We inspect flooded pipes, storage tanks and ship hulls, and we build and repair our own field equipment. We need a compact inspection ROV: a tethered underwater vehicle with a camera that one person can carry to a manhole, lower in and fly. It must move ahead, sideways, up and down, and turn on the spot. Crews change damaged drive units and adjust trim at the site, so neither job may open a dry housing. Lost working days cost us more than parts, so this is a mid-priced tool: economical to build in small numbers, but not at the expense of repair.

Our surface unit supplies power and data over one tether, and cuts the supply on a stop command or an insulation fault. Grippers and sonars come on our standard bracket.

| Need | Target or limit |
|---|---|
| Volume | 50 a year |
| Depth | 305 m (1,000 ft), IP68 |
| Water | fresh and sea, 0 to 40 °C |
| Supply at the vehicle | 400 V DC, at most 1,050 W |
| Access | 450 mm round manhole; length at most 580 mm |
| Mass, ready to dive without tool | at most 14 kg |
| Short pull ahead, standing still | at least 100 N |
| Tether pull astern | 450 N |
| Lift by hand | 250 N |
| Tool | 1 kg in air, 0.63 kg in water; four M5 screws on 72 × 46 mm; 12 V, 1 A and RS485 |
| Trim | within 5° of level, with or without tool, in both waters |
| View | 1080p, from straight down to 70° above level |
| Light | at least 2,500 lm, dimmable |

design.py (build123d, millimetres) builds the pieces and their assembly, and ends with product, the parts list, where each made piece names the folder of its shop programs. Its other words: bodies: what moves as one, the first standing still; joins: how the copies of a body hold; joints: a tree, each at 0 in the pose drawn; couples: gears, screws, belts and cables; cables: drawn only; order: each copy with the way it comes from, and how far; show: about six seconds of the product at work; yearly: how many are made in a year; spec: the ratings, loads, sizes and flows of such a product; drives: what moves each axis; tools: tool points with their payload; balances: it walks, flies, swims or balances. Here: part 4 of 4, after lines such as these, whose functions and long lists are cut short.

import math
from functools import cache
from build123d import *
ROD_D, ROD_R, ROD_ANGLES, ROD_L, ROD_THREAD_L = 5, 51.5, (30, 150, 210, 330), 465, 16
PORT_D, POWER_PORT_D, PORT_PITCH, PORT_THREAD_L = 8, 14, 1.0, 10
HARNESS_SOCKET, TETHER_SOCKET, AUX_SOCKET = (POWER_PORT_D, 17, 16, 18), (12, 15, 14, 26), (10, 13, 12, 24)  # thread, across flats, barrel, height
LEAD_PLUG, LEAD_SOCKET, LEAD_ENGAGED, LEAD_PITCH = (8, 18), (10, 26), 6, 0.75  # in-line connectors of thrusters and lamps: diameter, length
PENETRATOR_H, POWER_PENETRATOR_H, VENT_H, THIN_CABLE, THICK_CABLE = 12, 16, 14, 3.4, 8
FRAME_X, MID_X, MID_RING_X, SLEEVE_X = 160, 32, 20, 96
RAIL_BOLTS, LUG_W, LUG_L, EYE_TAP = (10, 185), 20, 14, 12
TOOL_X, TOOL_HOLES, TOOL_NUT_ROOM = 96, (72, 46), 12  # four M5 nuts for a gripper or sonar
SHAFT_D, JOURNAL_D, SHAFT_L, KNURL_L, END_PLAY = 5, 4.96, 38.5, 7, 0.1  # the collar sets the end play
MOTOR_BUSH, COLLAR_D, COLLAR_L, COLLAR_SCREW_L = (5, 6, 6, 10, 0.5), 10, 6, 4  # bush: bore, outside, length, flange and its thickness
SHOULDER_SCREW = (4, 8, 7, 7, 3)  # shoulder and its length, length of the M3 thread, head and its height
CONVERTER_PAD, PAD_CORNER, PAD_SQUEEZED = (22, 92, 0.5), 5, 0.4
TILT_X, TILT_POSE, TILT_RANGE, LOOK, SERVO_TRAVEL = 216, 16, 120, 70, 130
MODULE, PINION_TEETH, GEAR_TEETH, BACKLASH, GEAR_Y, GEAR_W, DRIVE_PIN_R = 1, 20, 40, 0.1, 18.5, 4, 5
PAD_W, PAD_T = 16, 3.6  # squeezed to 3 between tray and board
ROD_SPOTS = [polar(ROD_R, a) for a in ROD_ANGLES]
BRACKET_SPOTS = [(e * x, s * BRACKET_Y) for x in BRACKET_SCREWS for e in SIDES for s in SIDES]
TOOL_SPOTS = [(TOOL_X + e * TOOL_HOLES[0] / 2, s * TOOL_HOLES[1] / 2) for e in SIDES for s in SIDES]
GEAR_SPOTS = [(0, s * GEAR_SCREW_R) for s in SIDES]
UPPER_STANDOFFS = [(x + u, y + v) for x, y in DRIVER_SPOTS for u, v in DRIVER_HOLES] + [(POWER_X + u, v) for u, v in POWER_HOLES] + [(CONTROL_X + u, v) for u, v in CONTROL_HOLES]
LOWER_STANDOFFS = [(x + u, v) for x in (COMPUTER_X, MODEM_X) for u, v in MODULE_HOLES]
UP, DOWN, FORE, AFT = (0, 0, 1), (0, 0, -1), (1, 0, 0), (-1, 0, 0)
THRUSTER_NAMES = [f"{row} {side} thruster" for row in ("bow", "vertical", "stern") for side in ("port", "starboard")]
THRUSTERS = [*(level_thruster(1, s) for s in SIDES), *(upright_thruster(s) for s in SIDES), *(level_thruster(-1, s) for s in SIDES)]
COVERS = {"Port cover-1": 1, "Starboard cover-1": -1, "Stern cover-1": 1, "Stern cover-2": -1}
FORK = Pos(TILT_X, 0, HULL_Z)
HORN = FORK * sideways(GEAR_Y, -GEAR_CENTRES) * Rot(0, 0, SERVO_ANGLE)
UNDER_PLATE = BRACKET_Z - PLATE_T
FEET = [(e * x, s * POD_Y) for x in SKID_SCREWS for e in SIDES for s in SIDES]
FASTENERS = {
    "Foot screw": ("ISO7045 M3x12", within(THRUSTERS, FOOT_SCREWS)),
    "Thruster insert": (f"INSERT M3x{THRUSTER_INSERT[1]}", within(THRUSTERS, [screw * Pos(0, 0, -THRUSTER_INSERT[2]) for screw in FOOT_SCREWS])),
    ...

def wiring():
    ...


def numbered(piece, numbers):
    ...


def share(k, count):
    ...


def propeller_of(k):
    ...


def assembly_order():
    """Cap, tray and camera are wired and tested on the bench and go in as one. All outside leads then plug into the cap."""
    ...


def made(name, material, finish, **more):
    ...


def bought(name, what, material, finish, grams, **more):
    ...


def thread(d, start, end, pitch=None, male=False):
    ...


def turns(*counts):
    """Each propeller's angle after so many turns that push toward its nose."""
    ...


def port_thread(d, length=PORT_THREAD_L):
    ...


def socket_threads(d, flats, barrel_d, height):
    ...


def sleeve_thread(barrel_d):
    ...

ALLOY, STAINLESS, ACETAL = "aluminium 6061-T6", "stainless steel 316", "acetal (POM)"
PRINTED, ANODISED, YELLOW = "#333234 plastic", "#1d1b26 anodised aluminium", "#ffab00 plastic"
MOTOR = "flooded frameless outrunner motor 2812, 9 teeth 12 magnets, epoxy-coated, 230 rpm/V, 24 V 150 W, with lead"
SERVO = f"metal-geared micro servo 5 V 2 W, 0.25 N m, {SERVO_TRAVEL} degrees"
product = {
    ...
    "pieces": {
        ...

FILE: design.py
        **made("Tie rod", STAINLESS, "stainless steel", threads=[thread(ROD_D, (0, 0, z), (0, 0, z + s * ROD_THREAD_L), male=True) for z, s in ((0, -1), (-ROD_L, 1))]),
        **made("Motor shaft", STAINLESS, "stainless steel"),
        **made("Upper shell", "ASA", YELLOW),
        **made("Lower shell", "ASA", YELLOW),
        **made("Upper core", "foam", "#e6dcae plastic"),  # both cores are rigid closed-cell PVC foam of 250 kg/m3, for 305 m
        **made("Lower core", "foam", "#e6dcae plastic"),
        **made("Handle", ACETAL, "#25262c plastic"),
        **made("Ballast strip", ACETAL, "#25262c plastic"),
        **made("Servo gear", ACETAL, "white plastic"),
        **made("Tilt pinion", "brass C360", "brass"),
        **bought("Dome", "optical dome port 67 x 4", "acrylic", "clear", 35),
        **bought("Lamp glass", "frosted toughened glass disc 28 x 6", "glass", "#d5e0ec plastic", 8),
        **bought("Stator", MOTOR, "copper", "copper", 42),  # copper wound on steel laminations
        **bought("Magnet ring", MOTOR, "steel", "stainless steel", 34),
        **bought("Motor bush", "polymer flanged plain bearing 5 x 6 x 6, grade for running under water", ACETAL, "#c9c3a8 plastic", 0.2),
        **bought("Thrust washer", "shim ring DIN 988 5 x 10 x 0.5, A4, polished", STAINLESS, "stainless steel", 0.23),
        **bought("Tilt bush", "polymer flanged plain bearing 3 x 4.5 x 4", ACETAL, "#c9c3a8 plastic", 0.1),
        **bought("Shaft collar", "set collar DIN 705 A 5, A4", STAINLESS, "stainless steel", 2.7, threads=[thread(3, (SHAFT_D / 2, 0, COLLAR_L / 2), (COLLAR_D / 2, 0, COLLAR_L / 2))]),
        **bought("Penetrator", f"compression cable gland M8 x 1 for {THIN_CABLE} mm cable", ALLOY, ANODISED, 3, threads=port_thread(PORT_D)),
        **bought("Power penetrator", f"compression cable gland M14 x 1 for {THICK_CABLE} mm cable", ALLOY, ANODISED, 11, threads=port_thread(POWER_PORT_D)),
        **bought("Vent plug", "vacuum test plug M8 x 1", ALLOY, ANODISED, 5, threads=port_thread(PORT_D)),
        **bought("Depth sensor", "pressure and temperature sensor 50 bar, I2C, M8 x 1", STAINLESS, "stainless steel", 11, threads=port_thread(PORT_D)),
        **bought("Tether socket", "underwater power inlet socket, 4 pins, 600 V 5 A, M12 x 1", STAINLESS, "stainless steel", 32, threads=port_thread(TETHER_SOCKET[0])),
        **bought("Auxiliary socket", "underwater bulkhead outlet, 6 female contacts, 12 V 2 A and RS485, M10 x 1", STAINLESS, "stainless steel", 26, threads=socket_threads(*AUX_SOCKET)),
        **bought("Dummy plug", "underwater dummy plug with locking sleeve, 6 pins, 60 bar", "rubber CR", "black rubber", 5, threads=sleeve_thread(AUX_SOCKET[2])),
        **bought("Thruster socket", "underwater bulkhead outlet with tails, 9 female contacts, 10 A, M14 x 1", ALLOY, ANODISED, 14, threads=socket_threads(*HARNESS_SOCKET)),
        **bought("Thruster plug", "underwater right-angle plug with locking sleeve and three tails, 9 pins, 10 A", ACETAL, "black plastic", 12, threads=sleeve_thread(HARNESS_SOCKET[2])),
        **bought("Pod socket", "underwater hybrid bulkhead outlet with tails, finger-proof female contacts sunk in an insulator, 2 of 25 A and 5 of 600 V 5 A, M14 x 1", ALLOY, ANODISED, 14, threads=socket_threads(*HARNESS_SOCKET)),
        **bought("Pod plug", "underwater hybrid right-angle plug with locking sleeve, 2 pins 25 A and 5 pins 600 V 5 A, earth leading", ACETAL, "black plastic", 12, threads=sleeve_thread(HARNESS_SOCKET[2])),
        **bought("Lead plug", "underwater in-line plug, moulded on its lead, keyed, 3 pins, 10 A, M8 x 0.75", ACETAL, "black plastic", 1.5,
                 threads=[thread(LEAD_PLUG[0], (0, 0, LEAD_PLUG[1]), (0, 0, LEAD_PLUG[1] - LEAD_ENGAGED), LEAD_PITCH, True)]),
        **bought("Lead socket", "underwater in-line socket, keyed, 3 contacts, 10 A, M8 x 0.75", ACETAL, "black plastic", 2.5, threads=[thread(LEAD_PLUG[0], (0, 0, 0), (0, 0, LEAD_ENGAGED), LEAD_PITCH)]),
        **bought("Anode", "zinc button anode 16 x 10", "zinc", "zinc steel", 13),
        **bought("Tether eye", "eye bolt M5, A4", STAINLESS, "stainless steel", 9, threads=[thread(5, (0, 0, 0), (0, 0, 2 - EYE_TAP), male=True)]),
        **bought("Converter", "isolated DC/DC converter 400 V to 24 V, 21 A, current sharing, with input diode", ALLOY, "black plastic", 70),
        **bought("Computer", "single-board computer with video encoder and 32 GB, 5 V 4 W", "FR4", "#1f5c8f plastic", 48),
        **bought("Modem", "power-line modem with tether filter and 4 A fuse, potted in an insulating case, shrouded terminals, 400 V 2 W", "PC V0", "#1f5c8f plastic", 60),
        **bought("Camera", "board camera 1080p, 120 degree M12 lens, 5 V 1 W", "ABS", "#17171a plastic", 14),
        **bought("Tilt servo", SERVO, "ABS", "#2b3f8c plastic", 14),
        **bought("Servo horn", SERVO, ALLOY, "aluminium", 2, threads=[thread(2, (x, y, 0), (x, y, -3)) for x, y in GEAR_SPOTS]),
        **bought("Thermal pad", f"thermal gap pad {PAD_W} x {PAD_W} x {PAD_T}, 3 W/mK", "silicone", "#7fa8c9 plastic", 2.5),
        **bought("Converter pad", "thermal gap pad {} x {} x {}, corners R{}, 3 W/mK".format(*CONVERTER_PAD, PAD_CORNER), "silicone", "#7fa8c9 plastic", 2.5),
        **bought("Plunger", "press-in spring plunger 6 x 7, acetal body and ball, 6 to 12 N", ACETAL, "white plastic", 0.3),
        **bought("Carrier screw", "socket shoulder screw 4 x 8, M3, A2", "stainless steel 304", "stainless steel", 2, threads=[thread(3, (0, 0, -SHOULDER_SCREW[1]), (0, 0, -sum(SHOULDER_SCREW[1:3])), male=True)]),
        **bought("Earth washer", "earth lug with toothed lock washer, M3", STAINLESS, "stainless steel", 0.08),
        **bought("Grommet", "cable grommet 5 x 8 x 3", "rubber NBR", "black rubber", 0.4),
        **bought("Desiccant", "silica gel cartridge", "ABS", "white plastic", 7),
        **bought("Leak probe", "leak probe with sponge tip", "ABS", "#3c8fd1 plastic", 2),
        **{name: {"bought": standard, **({"material": "rubber NBR"} if standard.startswith("ORING") else {"material": STAINLESS, "finish": "stainless steel"})} for name, (standard, _) in FASTENERS.items()},
    },
    "bodies": {
        "vehicle": ["Hull tube-1"],
        **{f"{name} rotor": [propeller_of(k), *(f"{piece}-{k + 1}" for piece in ("Rotor bell", "Magnet ring", "Motor shaft", "Thrust washer", "Shaft collar", "Collar screw")), *numbered("Propeller screw", share(k, 2))]
           for k, name in enumerate(THRUSTER_NAMES)},
        "camera": ["Camera cradle-1", "Camera-1", "Camera plate-1", "Tilt pinion-1", "Drive pin-1", *numbered("Pivot pin", range(2)), *numbered("Camera screw", range(4))],
        "servo output": ["Servo horn-1", "Servo gear-1", *numbered("Gear screw", range(2))],
    },
    "joins": [
        *[[f"{a}-{n}", f"{b}-{n}", how] for n in range(1, 7) for a, b, how in (("Motor shaft", "Rotor bell", "press"), ("Magnet ring", "Rotor bell", "glue"), ("Stator", "Motor base", "glue"))],
        *[[f"Motor bush-{k + 1}", f"Motor base-{k // 2 + 1}", "press"] for k in range(12)],
        *[[f"{name}-{k + 1}", ("Half frame-1", "Half frame-2")[x < 0] if abs(x) < MID_X else ("Bow frame-1", "Stern frame-1")[x < 0], "press"]
          for name, spots in (("Foot insert", FEET), ("Plate insert", BRACKET_SPOTS), ("Thruster insert", [(place.position.X, 0) for place in FASTENERS["Thruster insert"][1]])) for k, (x, _) in enumerate(spots)],  # knurled and melted in
        *[[name, "Tray-1", "press"] for name in numbered("Standoff", range(len(UPPER_STANDOFFS + LOWER_STANDOFFS)))],  # self-clinching
        *[[name, "Ballast plate-1", "press"] for name in numbered("Tool nut", range(len(TOOL_SPOTS)))],  # self-clinching
        *[[f"Plunger-{k + 1}", holder, "press"] for k, holder in enumerate((*numbered("Converter carrier", (0, 0, 1, 1)), "Tray post-1"))],
        *[[f"Converter pad-{n}", f"Converter carrier-{n}", "glue"] for n in (1, 2)],  # self-adhesive
        *[[name, "Tray-1", "glue"] for name in (*numbered("Thermal pad", range(6)), "Desiccant-1", "Leak probe-1")],  # self-adhesive
        *[[name, "Camera fork-1", "press"] for name in numbered("Tilt bush", range(2))],
        *[[name, "Camera cradle-1", "glue"] for name in numbered("Pivot pin", range(2))],
        *[[f"Lamp board-{n}", f"Lamp body-{n}", "glue"] for n in (1, 2)],  # thermal epoxy
        *[[name, f"Tie rod-{k + 1}", "snap"] for name, side in COVERS.items() for k, (y, _) in enumerate(ROD_SPOTS) if y * side > 0],
        ["Drive pin-1", "Tilt pinion-1", "press"],
        ["Upper core-1", "Lower core-1", "glue"],
    ],
    "joints": [
        *[{"name": name, "type": "hinge", "on": "vehicle", "moves": f"{name} rotor", "at": list(place.position), "axis": list(Plane(place).z_dir)} for name, place in zip(THRUSTER_NAMES, THRUSTERS)],
        {"name": "camera tilt", "type": "hinge", "on": "vehicle", "moves": "camera", "at": list(FORK.position), "axis": [0, 1, 0], "range": [-TILT_RANGE - TILT_POSE, TILT_RANGE - TILT_POSE]},
        {"name": "servo", "type": "hinge", "on": "vehicle", "moves": "servo output", "at": list(HORN.position), "axis": [0, 1, 0], "range": [TILT_POSE * PINION_TEETH / GEAR_TEETH + s * SERVO_TRAVEL / 2 for s in (-1, 1)]},
    ],
    "couples": [{"follows": "servo", "drive": "camera tilt", "ratio": -PINION_TEETH / GEAR_TEETH, "between": ["Servo gear-1", "Tilt pinion-1"]}],
    # The propeller takes the motor's 0.27 N m (7.5 A peak a phase, 24 V) at 4,100 rpm and then pushes with 36 N; the four level ones give 125 N ahead.
    "drives": [
        *[{"joint": name, "by": [f"Stator-{k + 1}", f"Magnet ring-{k + 1}"], "rated": 0.19, "peak": 0.27, "speed": 24600} for k, name in enumerate(THRUSTER_NAMES)],
        {"joint": "camera tilt", "by": ["Tilt servo-1", "Servo horn-1"], "rated": 0.04, "peak": 0.11, "speed": 300},
    ],
    "tools": [{"on": "Ballast plate-1", "at": [TOOL_X, 0, UNDER_PLATE], "payload_kg": 1}],  # a gripper or sonar; estimated
    # Without ballast it weighs 11.15 kg and displaces 11.83 litres, centred 30 mm above its weight. A ballast bolt with its nut weighs 42 g in water: 23 of the 26 leave it just afloat in the sea, 15 in fresh water.
    # A tool of 1 kg, 0.63 kg in water, takes the place of the 15 foremost, which leaves it within 3 degrees of level in the sea.
    "balances": True,
    # 400 V, 2.6 A: tether socket > modem's filter and fuse > pod sockets > both converters. The stop switch and insulation monitor in the surface case cut it.
    # Whatever stays live when a plug is pulled has sunk female contacts; a converter's input diode keeps its capacitors off the plug's pins.
    # Earth: tether socket > earth screw in the stern cap > toothed washers > tray. The hull's bare ends are clamped on the bare shoulders of cap and seat ring by the tie rods, whose washers lie on bare seats.
    # From the same screw a core of each pod cable > earth screw in the carrier > shoulder screws and tie > plug and tail cap > the tube's bare ends, which the tie clamps between them.
    # Heat rails and carriers, pressed on the bare bores, are a second, dry way to each tube. The supply floats against earth. The anode guards all of it.
    # 24 V, 2 x 21 A: both converters, sharing the load > 2.5 mm2 cores > pod sockets > an XT60 each > power board > six 10 A fuses > six driver boards.
    # A converter loses 56 W at most: pad > carrier > wall > water is 0.3 K/W, or 0.5 without grease, so its base stays under 55 C in 25 C water and under 80 C in 50 C water.
    # Motors, 7.5 A peak a phase: driver board > thruster socket > harness > in-line connector > stator. The drivers read the back EMF.
    # A driver's six 10 milliohm transistors, with their gate resistors and snubbers, shunt and chip lose 2.2 W, 24 K over the tray through vias and squeezed pad; the rails lie on the wall, so they stay under 75 C in 25 C water.
    # 12 V, 1 A: power board > fuse > auxiliary socket, with RS485; it is off until the control board switches it on, and the dummy plug seals the socket while no tool is fitted.
    # Lamps: on the power board a 1.5 A fuse and a driver of 1 A for each > pod sockets > in-line connectors > lamp boards. Water cools them, so they are dimmed to 30% until the depth sensor is under it.
    # 5 V, 3 A: power board > control board > servo, and > computer > camera. 3.3 V on the control board: inertial unit, depth sensor, leak probe.
    # Signals: tether > modem > computer > control board > speed, direction and an enable line to each driver, which drops one second after the last command; each driver returns its speed pulses.
    "cables": wiring(),
    "order": assembly_order(),
    "show": [
        {"light": True, "move": {"camera tilt": -TILT_POSE}, "seconds": 0.6},
        {"move": turns(0, 0, -3, -3, 0, 0) | {"camera tilt": LOOK - TILT_POSE}, "seconds": 1.4, "steady": True},
        {"move": turns(4, 4, -4, -4, -4, -4) | {"camera tilt": -TILT_POSE}, "seconds": 1.6, "steady": True},
        {"move": turns(1, 7, -5, -5, -1, -7) | {"camera tilt": -LOOK - TILT_POSE}, "seconds": 1.4, "steady": True},
        {"move": turns(0, 0, 0, 0, 0, 0) | {"camera tilt": 0}, "seconds": 1.4},
    ],
    "spec": {"size": [520, 293, 273], "grams": 10800, "volts": 400, "watts": 1050, "ip": 68, "loads": [{"on": "Tether eye-1", "newtons": 450, "way": list(AFT)}, {"on": "Handle-1", "newtons": 250, "way": list(UP)}]},
}
